We keep losing cladding and steelwork hires because we have nothing that takes a crew up a building before the ground is made up. I want a self-propelled scissor lift for rough ground: mud, rubble, no mains power. The floor has to reach at least 14.5 m with 600 kg on it. Crews also need to reach half a metre past the machine at either end, over footings, with up to 200 kg standing out there. They work close to steel, so it should go straight up, with no more than 50 mm of drift along the machine. It must stand level where the ground falls 200 mm from one end of the machine to the other.

Hire firms move these every week. Packed for the road, it can be 5.4 m long and 2.55 m wide, and 10.5 t with empty tanks. With the lift down, the floor should be no higher than 2.3 m, because people climb up to it all day. It should turn inside a 7 m radius, counting whatever corner swings widest. Guard rails must stand 1.1 m above any floor people work on, as EN 280 asks. If the power fails while a crew is up, the floor must hold, and they must still be able to come down. A mechanic must be able to work under the raised lift without trusting whatever drives it.

Plan on 400 a year and a factory cost of about €55,000 each. How it's made, and who supplies what, is up to you.

# The design

**What the site asks**

The hard cases are the start of the lift, when the arms lie nearly flat and the cylinders push at a poor angle; a person at the far end of the deck; and one wheel in a hole. I size the deck for 680 kg, with 227 kg of it on either end, which leaves a margin over the 600 and 200 kg asked. With no mains on site, a 36 kW diesel drives the pumps.

**Five tiers that lie flat**

Four tiers of the same arms would have to open to about 70° to reach 14.5 m, which leaves the feet only 1.0 m apart. Arms of 3.95 m would bring four tiers back to 56°, but they stretch the machine to about 5.3 m and reach only the minimum height. I take five tiers with end pins about 3.55 m apart. The fifth tier costs steel and 229 mm of stowed height.

The pins that join the tiers stand 114.3 mm off the tubes' axes. That is half of a 203.2 mm tube and a 25.4 mm rest pad together, so each tier closes flat on the one below. The floor then stands at 2.03 m when down. At 56° it stands at 16.2 m.

**Keeping the deck over the chassis**

The usual layout hinges one end of the stack to chassis and deck and lets the other end slide. Here a foot moves from 1,770 to 895 mm from the centre pins, so the raised stack would stand almost wholly under one half of the deck, and a person on the far extension more than 3 m beyond it. Instead, all eight ends of the stack slide in lipped tracks. Links a quarter of an arm long run from the end arms to the middle of the chassis and of the deck, and they hold the centre pins on one plumb line.

**Two cylinders for one stack**

The lower cylinder has a 125 mm bore and pushes between tiers 1 and 3. The upper has a 100 mm bore and pushes between tiers 3 and 4. Together they take 37.7 litres for the full lift. One cylinder with the lower one's stroke would need a bore of about 149 mm and put 400 kN into one pair of brackets at the 230 bar relief setting. Split, the forces are 282 and 181 kN. The worst cylinder pin, 45 mm in double shear, sees 282,000 / (2 × 1,583 mm²) = 89 MPa.

The four levelling jacks take at most another 19 litres, so a 110 litre tank is ample.

**Arms as heavy as their place**

All the arm tubes are 101.6 × 203.2 mm outside, so the ends and bosses fit every one. Only the wall changes: 6.35 mm in the lightly loaded frames, 9.5 in outer frame 4, 12.7 in inner frames 1, 3 and 4, which carry the cylinders, in outer frame 2, which rests on the service prop, and in outer frame 3, and 15.9 in inner frame 2. Using 15.9 throughout would add about 1,080 kg and break the 10.5 t limit.

**A deck that grows at both ends**

A fixed deck reaching 0.5 m past both ends would be 5.9 m long, too long for the truck. So a railed extension rolls out at each end, on beams inside the deck's side tubes. Notches every 287 mm hold it, with 1,435 mm of travel at the front and 1,148 at the rear.

With 227 kg at the tip over one front beam, and half of an allowed 300 kg for the extension itself, the moment at the deck's end roller is 4.6 kNm. On a section modulus of 37,300 mm³ that is about 124 MPa in S355.

**Rigid axles and feet inside the width**

An oscillating front axle would keep four wheels on the ground, but it adds a pivot, cylinders and valves. The cost aim decides for welded axles. Two diagonal wheels may then carry everything, oil and fuel included: (9,660 + 680) / 2 = 5,170 kg each with the mass centred, just inside the drives' 5,200 kg rating. A load at one end of the deck can take a wheel past that, so it has to be tested. No test lifts a rating, though: the drives must be stronger, picked for the wheel load worked out with the deck loaded in one corner, and they will cost more. Whether welded axles then still come out cheaper than an oscillating one must be checked. Flow dividers keep the other wheels driving when one hangs free.

The front wheels steer to 45°. A lock of 30° would swing the outrigger guard's corner through 7.7 m.

Four vertical jacks level the machine. Legs that swing out would stand wider, but need more joints and cylinders. The jacks' feet stand 2,006 mm apart across the machine. A 400 N push at the top rail, 17.4 m up, makes 7 kNm, against about 93 kNm of righting moment from the dry weight. Wind on the stack, deck and crew has yet to be added to that push.

**Coming down, and working underneath**

A counterbalance valve sits on each lift cylinder, so a burst hose leaves the oil trapped. A 12 V pump gives the pilot pressure that opens these valves if the engine fails; it is switched from the deck or the ground. For service, a steel prop swings up past plumb and blocks tier 2 at about 10°, with the floor near 5 m.

**Made from stock, cast only where it pays**

- **Frames, arms, rails:** sawn tube and laser-cut plate, welded. This needs stock sections, simple ends and room for the torch. Pin seats are reamed in line after welding.
- **Arm ends:** cast steel. Forty a machine is 16,000 a year, which pays for patterns, and one casting holds both the offset and the eye.
- **Centre, end and lift-cylinder pins, and kingpins:** 42CrMo4, turned, hardened, ground and hard-chromed.
- **Tracks, cabinet shells, door skins, guards:** mild steel, laser-cut and bent, with holes clear of the bends.
- **Floors:** embossed aluminium for low mass, riveted because it can't be welded to steel.
- **Bought:** cylinders, wheel drives, foam-filled wheels, engine, pumps, valves, sensors, bushes and locks.

**Order of assembly**

Weld the frames, ream the seats, paint, and press in the bushes. Fit the engine, tanks and doors, then the knuckles, drives and steering, the outriggers and the wheels. Slide in the lower shoes, pin tier 1 and its links, and stack the other tiers with their cylinders and the prop. Slide the upper shoes and the extensions into the deck, set it on the stack, and pin the shoes and links. Last come hoses, cables, filling and tests.

**Check against the brief**

- **Height 14.5 m:** met, 16.2 m.
- **600 kg:** to be tested. Lift-off at 680 kg is estimated at 222 bar with friction, close to the 230 bar relief. The arms' stresses must be worked out first.
- **200 kg on either end:** not met yet, and to be tested. The front beam works out at 124 MPa, but with all the load on one side the deck's end roller takes about 12 kN. That is 6 kN on each of its two 6004 bearings, above their static rating of about 5 kN. The rollers need 6304 bearings, good for about 7.8 kN, in seats bored to 52 mm.
- **0.5 m reach:** met, 0.99 m at the front and 0.64 m at the rear.
- **50 mm drift:** zero by geometry; play and flexing to be tested.
- **200 mm fall:** met. The jacks need 175 mm over their spacing and reach 270 mm below the tyres.
- **Mud and rubble:** driving is to be tested. Shared evenly, 10,340 kg puts 25 kN on each 254 mm jack foot, or 0.5 MPa, far more than mud bears. Spreader plates must be added.
- **Road size and mass:** met, 4.91 × 2.29 m of the 5.4 × 2.55 m allowed, and 9,500 kg dry of 10.5 t.
- **Floor when down:** met, 2.03 m, and 2.07 m on the extensions, under the 2.3 m limit.
- **Turning radius:** met, about 6.0 m at the outrigger guard, and 6.6 m at the deck's corner with the front extension out, both inside 7 m.
- **Rails:** 1,138 mm above the fixed floor and 1,101 above the extensions' plates, so met there. Over the extensions' 1.5 mm tread ribs it is 1,099, which misses by 1 mm. All rails and gates must go up 5 mm.
- **No mains:** met by the diesel.
- **Power failure and service:** provided for; to be tested, once the force on the prop and its strength against buckling are worked out.
- **€55,000:** not costed; parts, welding and assembly must be priced before release. Stock sections, rigid axles and one track part used eight times serve it.

Known weak spots: the toe boards stand 100 mm high where EN 280 asks for 150, and the ladder's first step at 425 mm and its 310 mm pitch exceed that standard too. The boards, and the kerbs and end plates that serve as boards on the extensions, must be made 55 mm taller. The sliding buffers must move up as far to clear the boards, and the control cable's cleats to clear the buffers. The ladder needs a sixth step and taller sides to carry it: from 400 mm, six rises of 271 mm reach the floor. The engine is fixed in its cabinet, which makes service slower. The extension beams run in their tubes without plastic side pads. With 1.6 mm of room on each side, they need a wear test, or narrower beams that leave room for pads.

The model below still has the old drives, roller bearings, rails, toe boards and ladder. It can't be released until all five are changed and the spreader plates added.

design.py (build123d, millimetres) builds the pieces and their assembly, and ends with product, the parts list, where each made piece names the folder of its shop programs. Its other words: bodies: what moves as one, the first standing still; joins: how the copies of a body hold; joints: a tree, each at 0 in the pose drawn; stops: copies that meet at the end of a range; loops: pins that close a linkage; rolls: how it runs on the floor; cables: drawn only; order: each copy with the way it comes from, and how far; show: about six seconds of the product at work; along: threaded on before the wire is fixed; carries: the load of its use; yearly: how many are made in a year; spec: the ratings, loads, sizes and flows of such a product. Part 1 of 5:

FILE: design.py
"""Rough-terrain scissor lift: five tiers, four-wheel drive, four outriggers, two deck extensions. +y is the front."""
from collections import defaultdict
from itertools import count
from math import acos, asin, atan2, cos, degrees, dist, radians, sin, tan

from build123d import *

# Stock: sheet thicknesses, box tubes (width, depth, wall) and round tubes (diameter, wall)
T2, T3, T5, T6, T8, T12, T16, T19, T32 = 2.28, 3.04, 4.76, 6.35, 7.94, 12.7, 15.88, 19.05, 31.75
BEND = 1.25  # inside radius, in thicknesses
W3, W5, W6, W8, W10 = 3.175, 4.763, 6.35, 7.938, 9.525
ARM, LINK, RUNG, TRAY = (101.6, 203.2, W6), (50.8, 50.8, W5), (63.5, 38.1, W3), (50.8, 25.4, W3)
TIE, BEAM, LEDGE = (101.6, 101.6, W6), (203.2, 152.4, W8), (76.2, 50.8, W5)
SLEEVE, EDGE, JOIST, SOCKET = (76.2, 127, W5), (88.9, 50.8, W6), (76.2, 38.1, W5), (50.8, 50.8, 5.6)
RUNNER, KERB, RAIL, GATE_BAR = (63.5, 101.6, W5), (44.45, 133.35, W5), (38.1, 38.1, W3), (38.1, 76.2, W3)
CROSS, SPINDLE, GRAB = (139.7, W6), (88.9, W6), (25.4, 2)
LEVER, HANDLE_HUB, LATCH = (28.575, W3), (31.75, 5.6), (31.75, 31.75, 2)
MEDIUM, HEAVY, THICK, FRAME, STUB = (*ARM[:2], W10), (*ARM[:2], T12), (*ARM[:2], 15.875), (ARM[1], ARM[0], W10), (CROSS[0], W10)
PROP_TUBE, SEAT = (SPINDLE[0], T19), (101.6, 25.4)  # the prop's seat is 13 stouter than the other ties
CIRCLIPS = {20: (19, 1.2, 1.3), 25: (23.9, 1.2, 1.3), 57: (54, 2, 2.15)}  # DIN 471: groove, ring, groove width
RUN, SLIP, LOOSE, FLOAT = 0.1, 0.15, 0.3, 0.5  # play of a pin in a bush, in a drilled and in a cut hole, and end play
PRESS = 0.06  # of a bush in its H7 seat

# Scissor stack; on an arm u runs from the centre pin toward the upper end, and v upward
TIERS, ANGLE, TOP_ANGLE = 5, 15.5, 56
HEAVY_ARMS, THICK_ARM = ("inner 1", "outer 2", "inner 3", "outer 3", "inner 4"), "inner 2"
MEDIUM_ARM = "outer 4"  # its centre pins bear the most
REACH, EAR, PAD = 1770, 260, 25.4
OFFSET, TOP_OFFSET = (ARM[1] + PAD) / 2, 60
OUTER_X, INNER_X, FOOT_Z = 520, 390, 800
INSIDE = INNER_X - ARM[0] / 2
EAR_W, EAR_R, TONGUE_R, EAR_BASE, EAR_STOCK, TONGUE, JAW, DRAFT = 98, 45, 58, 25, 5, 44, 48, 1.5
PIN, PIN_BUSH, PIN_OUT, END_PIN, RAM_PIN = 45, 50, 26, 130, 375  # bush 45 x 50
CENTRE, CENTRE_BUSH, CENTRE_PIN, BOSS_D, BOSS_HOLE, WASHER = 57.15, 61.91, 291, 88.9, 89, 4  # bush 2 1/4 x 2 7/16 inch
BOSS, THRUST_WASHER = 127, 2  # two bushes meet in each boss; the washer between two bosses is picked to leave 1 of play
BOSS_PAIR = OUTER_X - INNER_X + BOSS
KEEPER, KEEPER_EYE, KEEPER_HOLE, KEEPER_ANGLE = 60, 16, 12.5, 210
END_TUBE_U, PAD_U, TIER2_TUBE_U, RAM_GAP = 1395, 1370, 800, 304
BASE_STUB, HEAD_STUB, HEAD_TUBE, FOOT_STUBS, CROWN_STUB, CROWN_TUBE = 450, -880, -1430, (250, 880), 385, -385
APRON_U, APRON_TOP, APRON_KNEE, APRON_LEG, APRON_ANGLE, APRON_BEND = 1432, 96, -185, 200, 41, 3  # its inside radius is in thicknesses
APRON_WAIST, APRON_SLOT, APRON_RIB = (283, -127), (140, -40, 100), (205, -58)  # half width and v; the slot's half mouth, and its foot's centre and radius
RAMS = {"lower": ((1, 1197, -282), (3, -1178, 135), 145, 125, 100),  # base and rod pin (tier, u, v), barrel, bore, rod
        "upper": ((3, 956, -149), (4, 690, 252), 116, 100, 75)}
RAM_KEEPERS = {"lower": (170, 0), "upper": (180, 210)}
RAM_EYE, RAM_NECK, RAM_SPARE = 100, 45, 5  # spare stroke, so that the stowed stack lies on its rest pads
SENSOR_U, SENSOR_SCREW, SENSOR_PORT = -250, 38, 14  # angle sensor, and the pressure sensors' M14 x 1.5
SMALL_PIN, LINK_PIN, LINK_OFF, LINK_TAIL, TIE_HOLE = 20, 25, 75, 25, 8
GUIDE_X, GUIDE_EAR, GUIDE_WEB, GUIDE_CUT, GUIDE_LUG, GUIDE_TIES = 230, 20, 30, 90, 45, (30, 228)
GUIDES = {2: (600, 40, 1415), 3: (-215, -116, 1035)}  # the cable bridge: on each inner arm its pivot (u, v), and the guide's length
GUIDE_W = 76
GUIDE_WIDE = GUIDE_W + 2 * (FLOAT + T3)
HOSE_V, HOSE_INSETS, CLAMP_H, CLAMP_Y = 112, (14, 32, 50, 68, 86), 52, 1100
HOSE_BEND, PIVOT_LOOP, KNEE_LOOP = 5, (80, 95), (70, 130)  # the radius in diameters; the loops' corners from their pivots
CLAMP_U = {1: (-620, 620), 2: (-400, 400), 3: (620,), 4: (-560, 560), 5: (-620, 620)}
PROP, PROP_X, PROP_W, PROP_FOOT, PROP_RUNG, PROP_GRIP, GRIP_BOSS = 835, 229, LINK[0], 62, 420, 300, (38.1, 115)
PROP_TOP, SADDLE, SADDLE_ANGLE, SADDLE_LIP, SADDLE_HORN = PROP - SEAT[0] / 2 - T6, 2 * PROP_X + 70, 62, 38, 85
PROP_HUB, CAP_LUG, CAP_BOLT, REST_U, GRIP_THREAD = 72, 40, 60, 1355, 28
PROP_NOSE, PROP_STOP, PROP_LEAN = 110, -45, 0.5  # the cap's nose meets a stop just past plumb
REST_TUBE = Vector(REACH - REST_U, OFFSET)  # from the prop's spindle, on inner arm 2
PROP_REST = degrees(atan2(REST_TUBE.Y, REST_TUBE.X) + asin((CROSS[0] + PROP_W) / 2 / REST_TUBE.length))
PROPPED = degrees(asin(PROP / 2 / dist((0, 0), (REACH, OFFSET))) - atan2(OFFSET, REACH))  # the arms' angle on the prop
PROP_SWING = 90 + PROP_LEAN - PROPPED - PROP_REST
TRACK_W, TRACK_H, TRACK_LIP, TRACK_Y, TRACK = 130, 47, 30, 1340, 1120
SHOE_H, SHOE_L, SHOE_PLAY, SHOE_SCREW = 95, 170, 2.5, 68
WEAR, PAD_SINK, PAD_HOLE, PAD_CBORE, PAD_LIP = 20, 14, 12.5, 17, 1.5
SOLE, LINK_POST = T5 + WEAR - SHOE_H, SHOE_H + LINK_TAIL

# Chassis
WHEEL_Y, TYRE_R, TYRE_W, WIDTH, LUGS, RIM_R = 1435, 415, 305, 2290, 18, 290
DRIVE_X, HUB_X, DISC, STUD_PCD, DRIVE_PCD, PILOT = 800, 920, 10, 241.3, 210, 178  # planetary wheel drive's faces
RAIL_X, FRAME_Y, END_PLATE_Y, SIDE_X, BELLY_Z = 408, 1955, 1885, 440, 330
FRAME_TOP = FOOT_Z - SHOE_H
FRAME_Z = FRAME_TOP - ARM[0]
AXLE_W, AXLE_X, KING_X, KING, KING_BUSH, THRUST = 256, 500, 720, 35, 45, 5.5  # flanged bush 35 x 45 x 20
YOKE_Z = FRAME_Z - TYRE_R - T32
DRIVE_H = YOKE_Z - THRUST - T19
KINGPIN, RIB_Y = 90, 42
TIE_EYE, RAM_LEVER, STEER_BASE = (-65, -300), (15, -200), (45, -250)  # the eyes from the right kingpin, the base from the axle's middle
STEER_PIN, STEER_BUSH, LOCK = 25, (32, 18), 45  # at full lock the outer tyre turns on a radius of about 5.3 m
CLEVIS_W, CLEVIS_H, CLEVIS_JAW, CLEVIS_THROAT, CLEVIS_NECK = 50, 46, 21, 55, 70
TIE_ROD, TIE_THREAD, TIE_DEPTH, TIE_END = 38.1, 24, 55, 100  # M24 x 2; the ends screw in and out to set the toe
JACK_X, JACK_Y, JACK_Z, JACK_BOLT, JACK_STROKE, JACK_D, JACK_TOP = 1003, 2146, 425, 72, 600, 120, 960
FRAME_X = SIDE_X + T12
END_TOP, END_BOSS, END_BOSS_Z, SENSOR_HOOD, GUSSET_Y = 735, (69.85, 38), 672, (-95, 77, 57), (1120, 1480, 1840)
TOW_X, TOW_Y, TOW_TIP, WING_TOP, HOSE_Z = FRAME_X + T3, 1600, 2454, 590, 530
TOW_BOLTS = [(1640, 540), (1800, 540), (1900, 540), (1900, 400)]
GUARD_X, GUARD_IN, GUARD_TOE, GUARD_Z, GUARD_TOP = 1114, 890, 715, 385, 1490
GUARD_W, GUARD_KNEE, GUARD_BOLTS = BEAM[0] + 2 * T12, (870, 605), [(1045, 545), (1045, 465), (765, 483)]

# Cabinets, ladders and doors
CAB_IN, CAB_OUT, CAB_Y, CAB_Z, CAB_TOP, HOOD_TOP, SCREEN_TOP = 612, 967, 820, 363, 1265, 1445, 1500
DOOR_X, DOOR_SLOPE, DOOR_GAP, HINGE_Z, HINGE_R, LOCK_Z = 1050, 124, 2, 250, 9, (CAB_Z + CAB_TOP) / 2
LADDER_Y, LADDER_X, LADDER_TOP, STEPS, STEP_Z, STEP_PITCH = (22, -348), 885, 1690, 5, 425, 310
DOOR_W = (CAB_Y - T3 - LADDER_Y[0] - 2 * DOOR_GAP, CAB_Y - T3 + LADDER_Y[1] - 2 * DOOR_GAP)
LOCK_IN, LOCK_CASE, LOCK_SCREW = 65, 80, 52
VENT_AT, VENT_GRID, VENT_PITCH, VENT_HOLE, SHELL_WINDOWS = (758, 883), (5, 15), 47, 36, (335, 595)
ENGINE_AT, BATTERY_AT, BACKUP_AT, PANEL_AT = (795, 420), (855, -580), (685, -590), (790, 860)  # on the left
ENGINE_FEET, BATTERY_FEET, BACKUP_FEET, PANEL_SCREW = (260, 440), (120, 200), (70, 200), 56
PUMP_AT, PUMP_BOLT = (0, -385, 200), 73  # SAE B two-bolt flange, on the flywheel housing
VALVE_AT, VALVE, VALVE_FEET = (790, 110), (260, 160, 160), (200, 120)  # behind the right front door
PORT, PORT_Y, PORT_Z, TOW_PORT, EXHAUST_AT = (300, 170, 20), -160, 470, 50, (850, -305)  # openings for hoses and the exhaust
TANK_W, TANK_H, TANK_X, FILLER_X, DRAIN = 300, 730, 785, 60, 16
OIL, FUEL = (510, 530, 32, 88), (-585, 380, 12, 12)  # tanks of 110 and 80 litres: place, length, feed and return
HAND_HOLE, HAND_HOLE_AT = 130, (35, -145)

# Deck; heights are from the upper shoe pins. The fixed deck's rails lift out instead of folding
DECK_Y, SLEEVE_Y, SLEEVE_X, FLOOR_X, PANELS, BAYS, JOIST_PITCH = 1900, 1860, 790, 775, 3, 3, 396
FLOOR_Z, RIVET_X, RIVET_Y, SEAM = SHOE_H + JOIST[1], FLOOR_X - 60, 12, 2
TREAD, TREAD_PITCH, TREAD_GRID = (26, 6, 1.5), 50, (9, 8)  # each floor plate has a field of ribs; they are embossed, not rolled
DECK_TREAD, EXT_TREAD = (470, 280), (-470, 0)
SLEEVE_Z = SHOE_H - SLEEVE[1] / 2
POST_X, POST_Y, GATE_Y = 880, 1870, (208, -495)
RAIL_TOP, MID_Z, SOCKET_H, SOCKET_BOLT = 1276, 715, 385, 345
TOE_H, TOE_X, TOE_LIP = 143, POST_X + 14, 28  # the toe boards stand 100 above the floor
GRAB_OUT, GRAB_R, GRABS = 90, 45, ((525, 1110), (SHOE_H - EDGE[1] / 2, 395))
GRAB_FOOT = SLEEVE_X + SLEEVE[0] / 2 + EDGE[0] - POST_X - SOCKET[0] / 2
SPANS = (POST_Y - GATE_Y[0], POST_Y + GATE_Y[1])
NOTCH_PITCH, NOTCHES, LATCH_Y, LATCH_ARM, LATCH_Z, LATCH_PLAY = 287, (5, 4), 1780, 45, RAIL_TOP - 76, 1.5
HANDLE_X, HANDLE_Z, HANDLE, HANDLE_OFF, HUB_LENGTH, HUB_TAIL, HUB_ROOM = 770, RAIL_TOP - 22, 630, 12, 175, 18, 21
UNLATCHED, HANDLE_GRIP = degrees(asin(HUB_ROOM / (HANDLE_OFF + LEVER[0] / 2))), HUB_LENGTH + 2 * (FLOAT + T5)
LEVER_OUT, RAIL_GUIDE, GUIDE_BOLTS, GLIDE, RIVET = HANDLE_X - HANDLE_OFF + LEVER[0] / 2, 45, (-10, 10), (25, 6), 6.5
GUIDE_FLOOR, GLIDE_X = MID_Z - RAIL[1] / 2 - T16 - T5, POST_X + RAIL[0] / 2 + 2 + GLIDE[1]
EXT_END, EXT_IN, EXT_X, KERB_Z, TAIL = (3440, 3090), 1680, 810, 145, 1400
KERB_TOP, EXT_POST, CORNER_IN, END_POST_X, BEARERS, EXT_BAYS = KERB_Z + KERB[1], LATCH_Y - LATCH_ARM, 29, 755, 5, 2
POST_LUG, POST_BOLTS, POST_FOOT = 110, (32, 92), KERB_TOP + 12
ROLLER_D, ROLLER_W, ROLLER_BORE, LUG_R, ROLLER_GRIP = 69.85, 40, 34.925, 22.3, KERB[0] + 2 * T5
BEARING, BEARING_SEAT, BEARING_PLAY = (20, 42, 12), 41.98, 0.02  # 6004, in a seat of N7 and on a pin of g6
BUFFER = SPANS[0] - SOCKET[0] - NOTCHES[0] * NOTCH_PITCH
BUFFER_T, BUFFER_X = 31.75, EXT_X + KERB[0] / 2 + T16
BUFFER_Y, BUFFER_Z, BUFFER_BOLTS = POST_Y - SOCKET[0] / 2 - BUFFER / 2, KERB_TOP - 24, (-15, 60)
GATE_GAP, GATE_Z, GATE_TOE, GATE_HINGES, BRACE, BRACE_R = 8, 150, 203, (560, 1040), (128, 165), 105
GATE_W = GATE_Y[0] - GATE_Y[1] - RAIL[0] - 2 * GATE_GAP
ANCHOR, ANCHOR_R, ANCHOR_ROD = 95, 60, (15.875,)
OUTLET, OUTLET_Y, OUTLET_Z = (92, 215, 285), 530, 165  # the socket outlet's box: depth, width, height; its middle and its foot
CLEAT_PLATE, CLEAT_RIM, CLEAT_Y, CLEAT_Z, CLEAT_PITCH = (250, 280, 45), (3, 25.4), 1675, 325, 170
CRADLE_W, CRADLE_H, CRADLE_SLOPE, CRADLE_WINDOW, CRADLE_BAND = 270, 246, 10, 115, (82, 128)
CRADLE_X, TRAY_LENGTH, BOX_AT, BOX_SCREWS = EXT_X - RAIL[0] / 2 - 1, 290, (-185, -120), (100, 120)
NOTICE_X, MANUAL, MANUAL_AT, MANUAL_HOLES, MANUAL_SCREWS = -27, (310, 370), (-112, -38), (20, 36), (180, 145)
SIDES, HAND, WHICH_END = (-1, 1), {-1: "left", 1: "right"}, {-1: "rear", 1: "front"}
CUT = Mode.SUBTRACT
PAINT = "light grey paint"


def rise(angle=ANGLE, offset=OFFSET):
    """Where an arm's upper pin stands from its centre pin: (along, up)."""
    a = radians(angle)
    return REACH * cos(a) - offset * sin(a), REACH * sin(a) + offset * cos(a)


def arm_place(tier, inner, angle=ANGLE):
    return Pos(Z=FOOT_Z + (2 * tier - 1) * rise(angle)[1]) * Rot(Z=180 * ((tier + inner + 1) % 2)) * Rot(X=angle)


def deck_height():
    return FOOT_Z + (2 * TIERS - 1) * rise()[1] + rise(offset=TOP_OFFSET)[1]


def ram_pins(ram, angle=ANGLE):
    return [(arm_place(tier, True, angle) * Pos(0, u, v)).position for tier, u, v in RAMS[ram][:2]]


def ram_length(ram, angle=ANGLE):
    return dist(*ram_pins(ram, angle))


def steer_eye(angle=0):
    """Of the right cylinder's rod, from the axle's middle."""
    return Vector(KING_X, 0) + Vector(RAM_LEVER).rotate(Axis.Z, angle)


def steer_length(angle):
    return dist(steer_eye(angle), Vector(STEER_BASE))


def guide_pivots(x):
    """Of the cable bridge at x: on inner arm 2, at its knee, and on inner arm 3."""
    low, high = [(Pos(X=x) * arm_place(tier, True) * Pos(0, u, v)).position for tier, (u, v, _) in GUIDES.items()]
    a, b, span = GUIDES[2][2], GUIDES[3][2], dist(low, high)
    return low, low + (high - low).rotate(Axis.X, degrees(acos((a ** 2 + span ** 2 - b ** 2) / (2 * a * span)))) * (a / span), high


def polar(radius, angle):
    return Vector(radius, 0).rotate(Axis.Z, angle)


# ---------------------------------------------------------------- forms of stock

def belt(*circles):
    """The outline that runs anticlockwise round circles (x, y, r); r = 0 is a corner."""
    spans = []
    for (*a, ra), (*b, rb) in zip(circles, circles[1:] + circles[:1]):
        out = (Vector(b) - Vector(a)).normalized().rotate(Axis.Z, -degrees(acos((ra - rb) / dist(a, b))))
        spans.append((Vector(a) + out * ra, Vector(b) + out * rb))
    with BuildSketch() as s:
        with BuildLine():
            for (a, b), (c, _) in zip(spans, spans[1:] + spans[:1]):
                Line(a, b)
                if dist(b, c) > 0.001:
                    TangentArc(b, c, tangent=b - a)
        make_face()
    return s.sketch


def holes(d, *at):
    with Locations(*at):
        Circle(d / 2, mode=CUT)


def windows(w, h, r, *at):
    with Locations(*at):
        RectangleRounded(w, h, r, mode=CUT)


def area(x0, y0, x1, y1, mode=Mode.ADD):
    with Locations(((x0 + x1) / 2, (y0 + y1) / 2)):
        Rectangle(abs(x1 - x0), abs(y1 - y0), mode=mode)


def block(x0, y0, z0, x1, y1, z1, mode=Mode.ADD):
    with Locations(((x0 + x1) / 2, (y0 + y1) / 2, (z0 + z1) / 2)):
        Box(abs(x1 - x0), abs(y1 - y0), abs(z1 - z0), mode=mode)


def rod(d, a, b, mode=Mode.ADD):
    """A cylinder from point a to point b."""
    with Locations(Plane((Vector(a) + Vector(b)) / 2, z_dir=Vector(b) - Vector(a))):
        Cylinder(d / 2, dist(a, b), mode=mode)


def plate(sketch, thickness):
    with BuildPart() as p:
        extrude(sketch.sketch, thickness / 2, both=True)
    return p.part


def blank(w, h, thickness):
    with BuildSketch() as s:
        Rectangle(w, h)
    return plate(s, thickness)


def folded(plane, points, thickness, length, bend=BEND):
    """Sheet bent along points, which run anticlockwise round the outside of the bends."""
    with BuildPart() as p:
        with BuildSketch(plane):
            with BuildLine():
                FilletPolyline(*points, radius=(bend + 1) * thickness)
                offset(amount=thickness, side=Side.LEFT)
            make_face()
        extrude(amount=length / 2, both=True)
    return p.part


def channel(plane, width, top, bottom, thickness, length, bend=BEND):
    """Sheet bent to a U, with its web at top."""
    w = width / 2
    return folded(plane, [(w, bottom), (w, top), (-w, top), (-w, bottom)], thickness, length, bend)


def tube(section, length, mitres=(), across=(), through=(), top=()):
    """Tube along y, centred. mitres: the ends (-1, 1) cut at 45 degrees, long side up.
    across and through: holes (d, y) along x and along z; top: holes (d, x, y) in the upper wall."""
    *size, wall = section
    with BuildPart() as p:
        with BuildSketch(Plane.XZ):
            if len(size) == 1:
                Circle(size[0] / 2)
            else:
                RectangleRounded(*size, 2 * wall)
            offset(amount=-wall, mode=CUT)
        extrude(amount=length / 2, both=True)
        for end in mitres:
            split(bisect_by=Plane((0, end * length / 2, size[-1] / 2), z_dir=(0, -end, 1)))
        for d, y in across:
            rod(d, (-size[0], y, 0), (size[0], y, 0), CUT)
        for d, y in through:
            rod(d, (0, y, -size[-1]), (0, y, size[-1]), CUT)
        for d, x, y in top:
            rod(d, (x, y, 0), (x, y, size[-1]), CUT)
    return p.part


def bent(section, *points, radius):
    """Tube (diameter, wall) or rod (diameter) along points."""
    with BuildPart() as p:
        with BuildLine() as path:
            FilletPolyline(*points, radius=radius)
        with BuildSketch(Plane(points[0], z_dir=Vector(points[1]) - Vector(points[0]))):
            Circle(section[0] / 2)
            for wall in section[1:]:
                offset(amount=-wall, mode=CUT)
        sweep(path=path.line)
    return p.part


def turned(*profile):
    """Revolved about z from points (radius, z)."""
    with BuildPart() as p:
        with BuildSketch(Plane.XZ):
            Polygon(*profile, align=None)
        revolve()
    return p.part


def ring(bore, outside, length):
    return turned((bore / 2, 0), (outside / 2, 0), (outside / 2, length), (bore / 2, length))


def clip_pin(d, grip, head=4, rim=5, play=SLIP):
    """A head or shoulder under z = 0, then the shank, with a circlip groove past the grip."""
    groove, _, width = CIRCLIPS[d]
    r, z = (d - play) / 2, grip + FLOAT
    return turned((0, -head), (d / 2 + rim, -head), (d / 2 + rim, 0), (r, 0), (r, z), (groove / 2, z), (groove / 2, z + width),
                  (r, z + width), (r, z + width + 2), (r - 1, z + width + 3), (0, z + width + 3))


def keeper_pin(length, d=PIN):
    """A pin that stands PIN_OUT above z = 0, cross-drilled there for its keeper."""
    with BuildPart() as p:
        rod(d - RUN, (0, 0, PIN_OUT - length), (0, 0, PIN_OUT))
        chamfer(p.edges().filter_by(GeomType.CIRCLE), 2)
        rod(KEEPER_HOLE, (-PIN, 0, KEEPER_EYE / 2), (PIN, 0, KEEPER_EYE / 2), CUT)
    return p.part


# ---------------------------------------------------------------- scissor stack

def make_arm_tube():
    return tube(ARM, 2 * (REACH - EAR), across=[(BOSS_HOLE, 0)])


def make_medium_tube():
    return tube(MEDIUM, 2 * (REACH - EAR), across=[(BOSS_HOLE, 0)])


def make_heavy_tube():
    return tube(HEAVY, 2 * (REACH - EAR), across=[(BOSS_HOLE, 0)])


def make_thick_tube():
    return tube(THICK, 2 * (REACH - EAR), across=[(BOSS_HOLE, 0)])

def ear(offset, thickness, eye=EAR_R):
    """An arm end as cast, about its pin along z, with a sunk panel in each face at this thickness."""
    base, low, high = -EAR - EAR_STOCK, -offset - ARM[1] / 2, -offset + ARM[1] / 2
    with BuildPart() as p:
        extrude(belt((base + 3, low + 3, 3), (EAR_BASE - EAR, low + 8, 8), (0, 0, eye), (base + 3, high - 3, 3)), EAR_W / 2, taper=DRAFT)
        if thickness < EAR_W:
            with BuildSketch(Plane.XZ):
                add(belt((EAR_BASE + 24 - EAR, thickness / 2 + 20, 20), (EAR, thickness / 2, 0), (EAR, EAR_W, 0), (EAR_BASE - EAR, EAR_W, 0)))
            extrude(amount=EAR, both=True, mode=CUT)
        with BuildSketch(Plane.XY.offset(thickness / 2)):
            add(belt((62 - EAR, low + 62, 10), (-108, -0.42 * offset - 10, 10), (62 - EAR, high - 32, 10)))
        extrude(amount=-5, taper=30, mode=CUT)
        fillet(p.edges().filter_by_position(Axis.Z, thickness / 2 - 5.1, thickness / 2 - 4.9), 3)
        mirror(about=Plane.XY)
    return p.part


def fork_core(offset):
    """The room between a fork's cheeks, which leaves a web along its slope, and the recess in that web."""
    heel = (EAR - EAR_BASE, offset + ARM[1] / 2 - 8)
    slope = atan2(*heel[::-1]) - asin((EAR_R - 8) / dist(heel, (0, 0)))
    with BuildPart() as p:
        with BuildSketch():
            add(belt((EAR_BASE + 10 - EAR, 45 - offset - ARM[1] / 2, 10), (0, 0, EAR_R - 20), (0, 100, 0), (EAR_BASE - EAR, 100, 0)))
            Circle(EAR_R + 45)
            with Locations(Rot(Z=degrees(slope))):
                area(-240, -EAR_R - 35, -140, 5 - EAR_R)
                area(-240, -EAR_R - 35, 0, -EAR_R - 10)
        extrude(amount=JAW / 2, both=True)
        fillet([e for e in p.edges().filter_by(Axis.Z) if e.center().Y < -EAR_R or e.center().Y > 80], 4)
        fillet(p.faces().filter_by(Axis.Z).edges(), 3)
    return p.part


def fork(offset):
    with BuildPart() as p:
        add(ear(offset, EAR_W))
        add(fork_core(offset), mode=CUT)
        split(bisect_by=Plane.YZ.offset(-EAR))
        Hole(PIN / 2)
        with Locations(polar(KEEPER, KEEPER_ANGLE)):
            Hole(5)
    return p.part


def make_fork():
    return fork(OFFSET)


def make_top_fork():
    return fork(TOP_OFFSET)


def make_tongue():
    with BuildPart() as p:
        add(ear(OFFSET, TONGUE, TONGUE_R))
        split(bisect_by=Plane.YZ.offset(-EAR))
        Hole(PIN_BUSH / 2)
    return p.part


def shoe_casting():
    """About its pin, which lies along z; the sole faces -y."""
    with BuildPart() as p:
        with BuildSketch(Plane.ZX.offset(SOLE)):
            Rectangle(TONGUE + 1, SHOE_L)
        extrude(amount=SHOE_H + EAR_R, taper=1)
        extrude(belt((-56, SOLE, 0), (56, SOLE, 0), (0, 0, EAR_R)), TONGUE, both=True, mode=Mode.INTERSECT)
        with BuildSketch(Plane.ZX.offset(SOLE)):
            RectangleRounded(TRACK_W - 2 * T5 - SHOE_PLAY, SHOE_L, 8)
        extrude(amount=TRACK_H - 2 * T5 - WEAR - SHOE_PLAY, taper=DRAFT)
        top = p.faces().filter_by(Axis.Y).sort_by(Axis.Y)[-1]
        fillet(top.outer_wire().edges(), 6)
        fillet(p.faces().filter_by(Axis.Y).sort_by(Axis.Y)[-1].inner_wires()[0].edges(), 3)
    return p.part


def make_shoe():
    with BuildPart() as p:
        add(shoe_casting())
        Hole(PIN_BUSH / 2)
        for s in SIDES:
            rod(8, (s * SHOE_SCREW, SOLE, 0), (s * SHOE_SCREW, SOLE + 20, 0), CUT)
    return p.part


def make_wear_pad():
    with BuildPart() as p:
        Box(SHOE_L, 101.6, WEAR, align=(Align.CENTER, Align.CENTER, Align.MAX))
        with Locations(*[(s * SHOE_SCREW, 0) for s in SIDES]):
            CounterBoreHole(PAD_HOLE / 2, PAD_CBORE / 2, PAD_SINK)
    return p.part


def make_track():
    w, lip = TRACK_W / 2, TRACK_W / 2 - TRACK_LIP
    return folded(Plane.XZ, [(-lip, TRACK_H), (-w, TRACK_H), (-w, 0), (w, 0), (w, TRACK_H), (lip, TRACK_H)], T5, TRACK)


def make_boss():
    return ring(CENTRE_BUSH, BOSS_D, BOSS)


def make_centre_pin():
    groove, _, width = CIRCLIPS[round(CENTRE)]
    with BuildPart() as p:
        Cylinder((CENTRE - RUN) / 2, CENTRE_PIN)
        chamfer(p.edges().filter_by(GeomType.CIRCLE), 2)
        with Locations(*[(0, 0, s * (BOSS_PAIR / 2 + WASHER + FLOAT + width / 2) - width / 2) for s in SIDES]):
            add(ring(groove, 2 * CENTRE, width), mode=CUT)
    return p.part


def make_end_pin():
    return keeper_pin(END_PIN)


def make_ram_pin():
    return keeper_pin(RAM_PIN)


def make_cross_tube():
    return tube(CROSS, 2 * INSIDE)


def make_prop_rest():
    return tube(CROSS, 2 * (INSIDE - T6))


def make_stub_tube():
    return tube(STUB, INSIDE - RAM_GAP / 2 - T19)


def make_outer_tie():
    return tube(SPINDLE, 2 * OUTER_X - EAR_W)


def make_prop_seat():
    return tube(SEAT, 2 * OUTER_X - EAR_W)


def make_prop_spindle():
    return tube(PROP_TUBE, 2 * INNER_X - EAR_W)


def make_hose_tray():
    return tube(TRAY, 2 * OUTER_X - TONGUE)


def make_cable_hood():
    return folded(Plane.XZ, [(0, -55), (0, 0), (-125, 0), (-125, -55)], T3, 290)


def make_rest_pad():
    return blank(76.2, 90, PAD)


def ram_plate(pin, keeper_angle, outline, tubes=(), eyes=()):
    with BuildSketch() as s:
        add(belt(*outline))
        holes(PIN, pin)
        holes(10, Vector(pin) + polar(KEEPER, keeper_angle))
        for u in tubes:
            holes(CROSS[0] + LOOSE, (u, 0))
        for at in eyes:
            holes(90, at)
    return plate(s, T19)


def apron_leg():
    """The outer face of the apron's lower leg, from its knee: x across, y toward the foot, z into the plate."""
    return Pos(0, APRON_U, APRON_KNEE) * Rot(X=-90 - APRON_ANGLE) * Rot(Y=180)


def make_base_plate():
    pin, seam = RAMS["lower"][0][1:], [(apron_leg() * Pos(0, y, T12)).position for y in (APRON_LEG, 25)]
    return ram_plate(pin, RAM_KEEPERS["lower"][0], [(BASE_STUB, 0, 90), (*pin, 52), *[(at.Y, at.Z, 0) for at in seam]])


def make_head_plate():
    pin = RAMS["lower"][1][1:]
    return ram_plate(pin, RAM_KEEPERS["lower"][1], [(HEAD_TUBE, 0, 95), (HEAD_STUB, 0, 90), (*pin, 55)], [HEAD_TUBE])


def make_foot_plate():
    pin = RAMS["upper"][0][1:]
    return ram_plate(pin, RAM_KEEPERS["upper"][0], [(FOOT_STUBS[0], 0, 90), (*pin, 55), (FOOT_STUBS[1], 0, 90)])


def make_crown_plate():
    pin = RAMS["upper"][1][1:]
    return ram_plate(pin, RAM_KEEPERS["upper"][1], [(CROWN_TUBE, 0, 95), (CROWN_STUB, 0, 90), (*pin, 52)], [CROWN_TUBE], [(0, 30)])


def make_apron():
    (waist, waist_v), (mouth, slot_v, slot_r), (rib_x, rib_v) = APRON_WAIST, APRON_SLOT, APRON_RIB
    foot, base = (apron_leg() * Pos(Y=APRON_LEG)).position, RAM_GAP / 2 + T19 + 5
    with BuildPart() as p:
        add(folded(Plane.YZ, [(foot.Y, foot.Z), (APRON_U, APRON_KNEE), (APRON_U, APRON_TOP)], T12, 2 * INSIDE, APRON_BEND))
        with BuildSketch(Plane.XZ):
            add(belt((waist + 40, waist_v, 40), (waist, 2 * foot.Z, 0), (2 * INSIDE, 2 * foot.Z, 0), (2 * INSIDE, waist_v + 110, 0)))
            area(rib_x, rib_v - T12 / 2, INSIDE, rib_v + T12 / 2 + LOOSE)
            with Locations((262, 48)):
                Circle(28)
            mirror(about=Plane.YZ)
            add(belt((0, slot_v, slot_r), (mouth, APRON_TOP, 0), (-mouth, APRON_TOP, 0)))
        extrude(amount=-APRON_U, mode=CUT)
        with BuildSketch(Plane(apron_leg())):
            Polygon((base, APRON_LEG), (waist, APRON_LEG - 80), (waist, APRON_LEG), align=None)
            mirror(about=Plane.YZ)
        extrude(amount=T12, mode=CUT)
    return p.part


def make_apron_rib():
    """Braces the apron against the arm; its tab stands through the apron's slot."""
    x, tip = APRON_RIB[0], APRON_U + 15
    with BuildSketch() as s:
        add(belt((x, APRON_U - 40, 0), (INSIDE, APRON_U - 220, 0), (INSIDE, tip, 0), (x + 10, tip - 10, 10)))
    return plate(s, T12)


def make_tube_doubler():
    with BuildSketch() as s:
        add(belt((CROWN_TUBE, 0, 82), (CROWN_STUB, 0, 82)))
        holes(CROSS[0] - 2 * CROSS[1], (CROWN_TUBE, 0), (CROWN_STUB, 0))
        holes(BOSS_D + 30, (0, 0))
    return plate(s, T6)


def make_end_doubler():
    top, low = -OFFSET + 86, -OFFSET - 86
    with BuildSketch() as s:
        add(belt((-500, low + 25, 25), (10 - EAR, low + 20, 20), (-65, -45, 15), (-65, top - 10, 10), (-500, top - 25, 25)))
        holes(85, (-530, -OFFSET))
        holes(70, (-235, -105))
    return plate(s, T6)


def make_link_pad():
    with BuildSketch() as s:
        RectangleRounded(130, 130, 20)
    return plate(s, T19)


def make_sensor_pad():
    with BuildSketch() as s:
        RectangleRounded(110, 60, 8)
        holes(6, *[(side * SENSOR_SCREW, 0) for side in SIDES])
    return plate(s, T12)


def pinned(section, centres):
    ties = [(TIE_HOLE, n * centres / 6) for n in range(-2, 3)]
    return tube(section, centres + 2 * LINK_TAIL, across=[(LINK_PIN, s * centres / 2) for s in SIDES] + ties)


def make_lower_link():
    return pinned(LINK, dist((0, 0), (REACH, OFFSET)) / 2)


def make_upper_link():
    return pinned(LINK, dist((0, 0), (REACH, TOP_OFFSET)) / 2)


def cable_guide(width, centres):
    """A channel along y with its web up, and a pair of ears at each end."""
    with BuildPart() as p:
        add(channel(Plane.XZ, width, GUIDE_WEB, -GUIDE_EAR, T3, centres + 2 * GUIDE_EAR))
        with BuildSketch(Plane.YZ):
            SlotCenterToCenter(centres, 2 * GUIDE_EAR)
            area(GUIDE_CUT - centres / 2, 0, centres / 2 - GUIDE_CUT, GUIDE_WEB)
            holes(SMALL_PIN + LOOSE, *[(s * centres / 2, 0) for s in SIDES])
        extrude(amount=width, both=True, mode=Mode.INTERSECT)
        with Locations((0, 0, GUIDE_WEB)), GridLocations(*GUIDE_TIES, 2, int(centres // GUIDE_TIES[1])):
            Hole(TIE_HOLE / 2)
    return p.part


def make_lower_guide():
    return cable_guide(GUIDE_WIDE, GUIDES[2][2])


def make_upper_guide():
    return cable_guide(GUIDE_W, GUIDES[3][2])


def guide_bracket(width):
    """About its pin, which lies along x; the web is welded to a guide arm."""
    with BuildPart() as p:
        add(channel(Plane.XZ, width, GUIDE_LUG, -GUIDE_EAR, T3, 2 * GUIDE_EAR))
        with BuildSketch(Plane.YZ):
            Circle(GUIDE_EAR)
            area(-GUIDE_EAR, 0, GUIDE_EAR, GUIDE_LUG)
            holes(SMALL_PIN + LOOSE, (0, 0))
        extrude(amount=width, both=True, mode=Mode.INTERSECT)
    return p.part


def make_lower_bracket():
    return guide_bracket(GUIDE_W)


def make_upper_bracket():
    return guide_bracket(GUIDE_WIDE)


def make_guide_arm():
    return tube(LINK, INSIDE - GUIDE_X + LINK[0])


def make_guide_pin():
    return clip_pin(SMALL_PIN, GUIDE_WIDE)


def make_link_post():
    return tube(LINK, LINK_POST, across=[(LINK_PIN, LINK_POST / 2 - LINK_TAIL)])


def make_link_stud():
    return clip_pin(LINK_PIN, LINK[0], LINK_OFF - T19, LINK_PIN / 2)


def make_link_pin():
    return clip_pin(LINK_PIN, 2 * LINK[0] + FLOAT)


def make_prop_leg():
    return tube(LINK, PROP_TOP - PROP_FOOT - T12)


def make_prop_foot():
    return blank(SADDLE, 76.2, T12)


def make_prop_saddle():
    """Swung up against its stop, the prop takes the prop seat in it and blocks tier 2. It lies along x and opens toward +z."""
    heel, x = Vector((SEAT[0] / 2 + T6 + FLOAT) * tan(radians(SADDLE_ANGLE / 2)), 0), SADDLE / 2
    tip = heel + polar(SADDLE_HORN, SADDLE_ANGLE)
    with BuildPart() as p:
        add(folded(Plane.YZ, [(-tip.X, tip.Y), -heel, heel, tip], T6, SADDLE))
        with BuildSketch(*[Plane(Rot(Z=turn) * Pos(Y=heel.X) * Rot(X=SADDLE_ANGLE)) for turn in (0, 180)]):
            add(belt((85 - x, SADDLE_LIP + 8, 8), (x - 85, SADDLE_LIP + 8, 8), (x - 60, SADDLE_HORN, 0), (60 - x, SADDLE_HORN, 0)))
        extrude(amount=T6, mode=CUT)
    return p.part


def prop_bearing(sketch, bolt_hole):
    """Half of a bearing round the prop's spindle; its joint face is x = 0."""
    with BuildPart() as p:
        extrude(sketch.sketch, T19 / 2, both=True)
        split(bisect_by=Plane.YZ, keep=Keep.BOTTOM)
        Hole((SPINDLE[0] + 1) / 2)
        for s in SIDES:
            rod(bolt_hole, (0, s * CAP_BOLT, 0), (-PROP_FOOT, s * CAP_BOLT, 0), CUT)
    return p.part


def make_prop_hub():
    with BuildSketch() as s:
        area(-PROP_FOOT, -PROP_HUB, 0, PROP_HUB)
        chamfer(s.vertices().group_by(Axis.X)[0], 34)
    return prop_bearing(s, 10)


def make_prop_cap():
    nose = PROP_STOP - PROP_SWING
    with BuildSketch() as s:
        Circle(CAP_BOLT)
        area(-CAP_LUG, -PROP_HUB, 0, PROP_HUB)
        Polygon((0, 0), (-CAP_LUG, -PROP_HUB), polar(PROP_NOSE, nose - 12), polar(PROP_NOSE, nose), align=None)
    return prop_bearing(s, 11)


def make_grip_boss():
    d, length = GRIP_BOSS
    with BuildPart() as p:
        rod(d, (0, 0, -length), (0, 0, 0))
        Hole(5, GRIP_THREAD)
    return p.part


def make_prop_stop():
    """About the prop's spindle, under the resting leg"""
    rest = REST_TUBE.rotate(Axis.Z, -PROP_REST)
    with BuildSketch() as s:
        Polygon(polar(PROP_HUB + 10, PROP_STOP), polar(PROP_NOSE + 5, PROP_STOP), rest - (0, 35), (rest.X, -50), (PROP_HUB, -50), align=None)
        holes(CROSS[0], rest)
    return plate(s, T19)


def make_prop_rung():
    return tube(RUNG, 2 * PROP_X - PROP_W)


def make_prop_collar():
    return ring(SPINDLE[0] + LOOSE, 120, T12)


# ---------------------------------------------------------------- chassis; the axles are welded, without the optional oscillation

def make_frame_rail():
    return tube(FRAME, 2 * FRAME_Y)


def make_frame_tie():
    return tube(TIE, 2 * RAIL_X - ARM[1])


def make_track_ledge():
    return tube(LEDGE, TRACK)


def make_side_plate():
    y = WHEEL_Y - AXLE_W / 2
    with BuildSketch() as s:
        area(-y, BELLY_Z, y, FRAME_Z)
        windows(340, 220, 30, (y, FRAME_Z))
        windows(*PORT, (PORT_Y, PORT_Z))
    return plate(s, T12)


def make_belly_plate():
    return blank(2 * SIDE_X, 2 * WHEEL_Y - AXLE_W, T6)


def make_horn_plate():
    with BuildSketch() as s:
        area(WHEEL_Y + AXLE_W / 2, BELLY_Z, FRAME_Y, FRAME_Z)
        holes(22, *TOW_BOLTS)
    return plate(s, T12)


def make_frame_end():
    x, low, edge = RAIL_X - FRAME[0] / 2, END_BOSS_Z - 48, END_BOSS_Z - 30
    with BuildSketch() as s:
        add(belt((-180, low, 0), (180, low, 0), (x, edge, 0), (x - 20, END_TOP - 20, 20), (20 - x, END_TOP - 20, 20), (-x, edge, 0)))
        holes(END_BOSS[0] + LOOSE, (0, END_BOSS_Z))
        holes(16, *[(side * x, END_BOSS_Z - 6) for side in SIDES for x in (153, 203)])
    return plate(s, T12)


def make_end_boss():
    """The seat for the optional oscillation cylinders; a bolt keeps it shut."""
    return ring(22, *END_BOSS)


def make_sensor_hood():
    _, width, height = SENSOR_HOOD
    return channel(Plane.XY, width, 0, -45, T3, height)


def make_switch_bracket():
    return folded(Plane.XZ, [(-40, 0), (0, 0), (0, SENSOR_HOOD[2])], T5, 40)


def make_track_gusset():
    foot, height = 55, TRACK_H - T5
    with BuildSketch() as s:
        Polygon((-foot, 0), (-6, 0), (0, 6), (0, height), (-12, height), (-foot, 12), align=None)
    return plate(s, T12)


def make_rear_web():
    return blank(2 * (DRIVE_X - T19), 2 * DRIVE_H - 2 * T12, T12)


def make_rear_flange():
    return blank(2 * AXLE_X, AXLE_W, T12)


def make_front_web():
    return blank(2 * FRAME_X + T12, 2 * YOKE_Z, T12)  # it ends short of the knuckle arms at full lock


def make_yoke_plate():
    w = AXLE_W / 2
    with BuildSketch() as s:
        add(belt((-KING_X, 0, 50), (-AXLE_X, -w, 0), (AXLE_X, -w, 0), (KING_X, 0, 50), (AXLE_X, w, 0), (-AXLE_X, w, 0)))
        holes(KING, (-KING_X, 0), (KING_X, 0))
        holes(10, (KEEPER - KING_X, 0), (KING_X - KEEPER, 0))
    return plate(s, T32)


def make_yoke_rib():
    x, tip = RAIL_X + FRAME[0] / 2, KING_X - 30
    with BuildSketch() as s:
        Polygon((x, FRAME_Z), (tip, FRAME_Z), (tip, FRAME_Z + 15), (x, FRAME_TOP - 2 * FRAME[2]), align=None)
    return plate(s, T12)


def make_drive_plate():
    with BuildSketch() as s:
        Rectangle(AXLE_W, 2 * DRIVE_H)
        holes(PILOT - 18, (0, 0))
        holes(17.5, *PolarLocations(DRIVE_PCD / 2, 6, 30))
    return plate(s, T19)


def knuckle_plate(eye):
    """About the kingpin, for the right side; turned over for the left."""
    x, w = DRIVE_X - KING_X, AXLE_W / 2
    with BuildSketch() as s:
        add(belt((x, -w, 0), (x, w, 0), (x - 30, w, 0), (0, 0, 60)))
        add(belt((*eye, 30), (x, -w, 0), (0, 0, 22)))
        holes(KING_BUSH, (0, 0))
        holes(STEER_BUSH[0], eye)
    return plate(s, T19)


def make_knuckle_arm():
    return knuckle_plate(TIE_EYE)


def make_steer_arm():
    return knuckle_plate(RAM_LEVER)


def make_steer_bracket():
    x, y = STEER_BASE
    with BuildSketch() as s:
        add(belt((-x, y, 32), (x, y, 32), (100, -AXLE_W / 2, 0), (-100, -AXLE_W / 2, 0)))
        holes(STEER_BUSH[0], (-x, y), (x, y))
    return plate(s, T19)


def make_tie_rod():
    x = KING_X + TIE_EYE[0] - TIE_END
    with BuildPart() as p:
        rod(TIE_ROD, (-x, 0, 0), (x, 0, 0))
        for s in SIDES:
            rod(TIE_THREAD, (s * x, 0, 0), (s * (x - TIE_DEPTH), 0, 0), CUT)
    return p.part


def make_kingpin():
    return keeper_pin(KINGPIN, KING)


def make_steer_pin():
    return clip_pin(STEER_PIN, CLEVIS_H)


def make_jack_beam():
    return tube(BEAM, 2 * (GUARD_IN - 30))

def make_tow_plate():
    with BuildSketch() as s:
        add(belt((TOW_Y, BELLY_Z, 0), (TOW_TIP - 130, BELLY_Z, 0), (TOW_TIP - 30, 400, 30), (TOW_TIP - 30, 520, 30),
                 (TOW_TIP - 130, WING_TOP - 30, 30), (TOW_Y, WING_TOP, 0)))
        area(JACK_Y - BEAM[0] / 2 - LOOSE, 0, JACK_Y + BEAM[0] / 2 + LOOSE, BELLY_Z + BEAM[1], CUT)
        windows(100, 90, 35, (TOW_TIP - 95, 455))
        holes(TOW_PORT, (JACK_Y, HOSE_Z))
        holes(22, *TOW_BOLTS)
    return plate(s, T19)


def make_tow_shim():
    """Picked from four gauges to fill the gap that welding leaves between horn and tow plate"""
    with BuildSketch() as s:
        area(TOW_Y, BELLY_Z, FRAME_Y, WING_TOP)
        holes(22, *TOW_BOLTS)
    return plate(s, T3)


def make_wing_plate():
    x, low, out = TOW_X + T19, BELLY_Z + 20, GUARD_X - 4
    with BuildSketch() as s:
        Polygon((x, low), (GUARD_IN - 50, low), (GUARD_IN - 15, GUARD_Z), (out, GUARD_Z), (out, WING_TOP), (x, WING_TOP), align=None)
        holes(54, (530, 520), (610, 520))
        holes(20, (530, 465), (610, 465))
        holes(8, *GUARD_BOLTS)
    return plate(s, T12)


def make_wing_top():
    return blank(GUARD_TOE - TOW_X - T19, BEAM[0], T12)


def make_jack_plate():
    with BuildSketch() as s:
        Rectangle(BEAM[0], BEAM[0])
        holes(JACK_D + 2, (0, 0))
        holes(17.5, *GridLocations(2 * JACK_BOLT, 2 * JACK_BOLT, 2, 2))
    return plate(s, T19)


def guard_outline(x):
    with BuildSketch() as s:
        Polygon((x, GUARD_Z), (x, GUARD_TOP), (GUARD_IN, GUARD_TOP), (GUARD_IN, GUARD_KNEE[0]), (GUARD_TOE, GUARD_KNEE[1]),
                (GUARD_TOE, 465), (GUARD_IN - 20, GUARD_Z), align=None)
        holes(9, *GUARD_BOLTS)
        windows(80, 30, 14, (JACK_X, GUARD_TOP - 70))
        windows(8, 26, 3, *[(at[0], WING_TOP) for at in GUARD_BOLTS[1:]])
    return s


def make_guard_side():
    return plate(guard_outline(GUARD_X), T2)


def make_guard_shell():
    """One side and the outer face of a guard, in the plane of its side."""
    w = GUARD_W / 2 + T2
    with BuildPart() as p:
        with Locations((0, (GUARD_Z + GUARD_TOP) / 2)):
            add(folded(Plane.XZ, [(GUARD_TOE, -w), (GUARD_X + T2, -w), (GUARD_X + T2, w)], T2, GUARD_TOP - GUARD_Z))
        extrude(guard_outline(GUARD_X + T2).sketch, w, both=True, mode=Mode.INTERSECT)
    return p.part


def make_guard_cover():
    with BuildPart() as p:
        add(folded(Plane.XY, [(GUARD_TOE + 6, GUARD_KNEE[1]), (GUARD_IN + 6, GUARD_KNEE[0]), (GUARD_IN + 6, GUARD_TOP)], T2, GUARD_W))
        rod(34, (GUARD_IN - 10, GUARD_TOP - 70, 0), (GUARD_IN + 10, GUARD_TOP - 70, 0), CUT)
    return p.part


def make_guard_cap():
    w, h, x = GUARD_W / 2 + 2 * T2, 45, GUARD_X + 2 * T2
    top = (BEND + 1) * T2
    with BuildPart() as p:
        with Locations(((GUARD_IN + GUARD_X - 6) / 2, 0)):
            add(folded(Plane.YZ, [(w, -h), (w, top), (-w, top), (-w, -h)], T2, GUARD_X - 6 - GUARD_IN))
        add(folded(Plane.XZ, [(x, -h), (x, top), (JACK_X, top)], T2, GUARD_W - 12))
    return p.part


# ---------------------------------------------------------------- cabinets; x runs outward

def cabinet_floor(feet, openings):
    with BuildSketch() as s:
        area(FRAME_X, -CAB_Y, CAB_OUT, CAB_Y)
        for at, pitch in feet:
            with Locations(at), GridLocations(*pitch, 2, 2):
                Circle(5.5, mode=CUT)
        holes(60, *openings)
    return plate(s, T8)


def make_engine_floor():
    return cabinet_floor([(ENGINE_AT, ENGINE_FEET), (BACKUP_AT, BACKUP_FEET), (BATTERY_AT, BATTERY_FEET)], [EXHAUST_AT])


def make_tank_floor():
    drains = [(TANK_X, tank[0]) for tank in (OIL, FUEL)]
    return cabinet_floor([(VALVE_AT, VALVE_FEET), *zip(drains, map(tank_feet, (OIL, FUEL)))], drains)


def cabinet_shell(side):
    """Back wall and roof."""
    with BuildPart() as p:
        add(folded(Plane.XZ, [(CAB_OUT, CAB_TOP), (CAB_IN, CAB_TOP), (CAB_IN, CAB_Z)], T3, 2 * (CAB_Y - T3)))
        block(LADDER_X, LADDER_Y[0], CAB_TOP - 9, CAB_OUT, LADDER_Y[1], CAB_TOP, CUT)
        with BuildSketch(Plane.YZ.offset(CAB_IN)):
            with Locations((PORT_Y, PORT_Z)):
                RectangleRounded(*PORT)
            if side > 0:
                with Locations(*[(end * y, 1090) for end in SIDES for y in SHELL_WINDOWS]), GridLocations(0, 190, 1, 2):
                    RectangleRounded(155, 90, 20)
        extrude(amount=T3, mode=CUT)
        if side > 0:
            with BuildSketch(Plane.XY.offset(CAB_TOP)):  # over the fillers, the filter and the hand hole
                with Locations((TANK_X + 10, OIL[0])):
                    RectangleRounded(TANK_W - 60, OIL[1] - 20, 40)
                with Locations((TANK_X + FILLER_X, FUEL[0])):
                    Circle(85)
            extrude(amount=-T3, mode=CUT)
        else:
            block(CAB_IN + 60, LADDER_Y[0] + 60, CAB_TOP - 9, CAB_OUT - 60, CAB_Y - 60, CAB_TOP, CUT)
            mirror(about=Plane.YZ, mode=Mode.REPLACE)
    return p.part


def make_engine_shell():
    return cabinet_shell(-1)


def make_tank_shell():
    return cabinet_shell(1)


def wall_outline(top=CAB_TOP):
    with BuildSketch() as s:
        Polygon((FRAME_X, CAB_Z), (CAB_OUT, CAB_Z), (CAB_OUT, top), (CAB_IN, top), (CAB_IN, FRAME_Z), (FRAME_X, FRAME_Z - 20), align=None)
    return s.sketch


def make_plain_wall():
    with BuildSketch() as s:
        add(wall_outline())
    return plate(s, T3)


def make_screen_wall():
    with BuildSketch() as s:
        add(wall_outline(SCREEN_TOP))
        fillet(s.vertices().group_by(Axis.Y)[-1], 25)
        with Locations((ENGINE_AT[0] - 20, CAB_Z + 435)), GridLocations(130, 17, 2, 32):
            Rectangle(120, 11, mode=CUT)  # the radiator's air leaves here, through slots narrower than a finger
    return plate(s, T3)


def make_panel_wall():
    with BuildSketch() as s:
        add(wall_outline())
        holes(6.6, *[(PANEL_AT[0], PANEL_AT[1] + z * PANEL_SCREW) for z in SIDES])
        holes(30, (PANEL_AT[0] - 10, 1070))
        windows(160, 30, 10, (785, 1130))
    return plate(s, T3)


def make_mesh_wall():
    with BuildSketch() as s:
        add(wall_outline())
        for less in 0, 1:
            with Locations(VENT_AT), GridLocations(VENT_PITCH, VENT_PITCH, *[n - less for n in VENT_GRID]):
                RegularPolygon(VENT_HOLE / 2, 4, mode=CUT)
    return plate(s, T3)


def make_hood():
    length = CAB_Y - T3 - LADDER_Y[0]
    with BuildPart() as p:
        add(folded(Plane.XZ, [(CAB_OUT - 5, CAB_TOP), (CAB_OUT - 5, HOOD_TOP), (CAB_IN + 10, HOOD_TOP), (CAB_IN + 10, CAB_TOP)], T2, length))
        with BuildSketch(Plane.YZ.offset(CAB_OUT)):
            with Locations((0, CAB_TOP + 80)), GridLocations(190, 0, 4, 1):
                RectangleRounded(160, 105, 12)
        extrude(amount=-10, mode=CUT)
        with BuildSketch(Plane.XY.offset(HOOD_TOP)):
            with Locations((800, 0)), GridLocations(0, 40, 1, 7):
                SlotOverall(180, 16)
        extrude(amount=-T2, mode=CUT)
    return p.part


def make_ladder_side():
    x = (LADDER_X + DOOR_X) / 2
    with BuildSketch() as s:
        area(LADDER_X, CAB_Z, DOOR_X, LADDER_TOP)
        fillet(s.vertices().group_by(Axis.Y)[-1], 35)
        windows(60, 120, 29, (x - 10, LADDER_TOP - 130))
        holes(12, (x + 35, 1470), (x + 35, 1310))
        area(DOOR_X - T2 - 40, LOCK_Z - 55, DOOR_X - T2 - 30, LOCK_Z + 55, CUT)
    return plate(s, T6)


def make_ladder_back():
    return blank(LADDER_Y[0] - LADDER_Y[1] - 2 * T6, CAB_TOP - CAB_Z, T2)


def make_step():
    with BuildPart() as p:
        add(folded(Plane.XZ, [(50, -28), (50, 0), (-50, 0), (-50, -28)], T3, LADDER_Y[0] - LADDER_Y[1] - 2 * T6))
        with GridLocations(32, 44, 2, 7):
            Hole(8)
    return p.part


def door_profile():
    x, h = CAB_OUT + DOOR_GAP, CAB_TOP - LOCK_Z
    return [(x, -h), (DOOR_X, DOOR_SLOPE - h), (DOOR_X, h - DOOR_SLOPE), (x, h)]


def door_skin(width, lock=True, window=False):
    """Its free edge is at -y."""
    y = LOCK_IN - width / 2
    with BuildPart() as p:
        add(folded(Plane.XZ, door_profile(), T2, width))
        if lock:
            with BuildSketch(Plane.YZ.offset(DOOR_X)):
                with Locations((y, 0)):
                    RectangleRounded(LOCK_CASE + 1, LOCK_CASE + 1, 8)
                with Locations(*[(y, z * LOCK_SCREW) for z in SIDES]):
                    Circle(3.3)
                if window:
                    with Locations((55, 80)):
                        RectangleRounded(290, 320, 25)
            extrude(amount=-T2, mode=CUT)
    return p.part


def make_door_half():
    return door_skin(DOOR_W[0] / 2, lock=False)


def make_lock_half():
    return door_skin(DOOR_W[0] / 2)


def make_small_door():
    return door_skin(DOOR_W[1])


def make_window_door():
    return door_skin(DOOR_W[1], window=True)


def make_door_end():
    with BuildSketch() as s:
        Polygon(*door_profile(), align=None)
        windows(2 * HINGE_R, 114, 3, *[(CAB_OUT + DOOR_GAP, z * HINGE_Z) for z in SIDES])  # room for the hinges' knuckles
    return plate(s, T3)


def tank_feet(tank):
    return TANK_W - 60, tank[1] + 30


def tank_ports(tank):
    """Feed and return, at opposite ends of the lid."""
    return [(30 * s - 60, s * (tank[1] / 2 - 70)) for s in SIDES]


def tank_base(tank):
    with BuildSketch() as s:
        Rectangle(TANK_W + 20, tank_feet(tank)[1] + 36)
        holes(10, *GridLocations(*tank_feet(tank), 2, 2))
        holes(DRAIN, (0, 0))  # M16 x 1.5
    return plate(s, T12)


def tank_wall(tank):
    x, y = TANK_W / 2, tank[1] / 2
    return folded(Plane.XY, [(-x, -y), (x, -y), (x, y - T3)], T3, TANK_H)


def tank_lid(tank):
    with BuildSketch() as s:
        Rectangle(TANK_W, tank[1])
        holes(50 + LOOSE, (FILLER_X, 0))
        for d, at in zip(tank[2:], tank_ports(tank)):
            holes(d + LOOSE, at)
        if tank == OIL:
            holes(HAND_HOLE + LOOSE, HAND_HOLE_AT)
    return plate(s, T3)


def make_oil_base():
    return tank_base(OIL)


def make_oil_wall():
    return tank_wall(OIL)


def make_oil_lid():
    return tank_lid(OIL)


def make_fuel_base():
    return tank_base(FUEL)


def make_fuel_wall():
    return tank_wall(FUEL)


def make_fuel_lid():
    return tank_lid(FUEL)


# ---------------------------------------------------------------- deck; "long" pieces are the front ones, "short" the rear

def make_sleeve_tube():
    return tube(SLEEVE, 2 * SLEEVE_Y)


def make_edge_tube():
    return tube(EDGE, 2 * DECK_Y, top=[(9, 0, y) for y in (-POST_Y, *GATE_Y, POST_Y)])  # the sockets drain through it
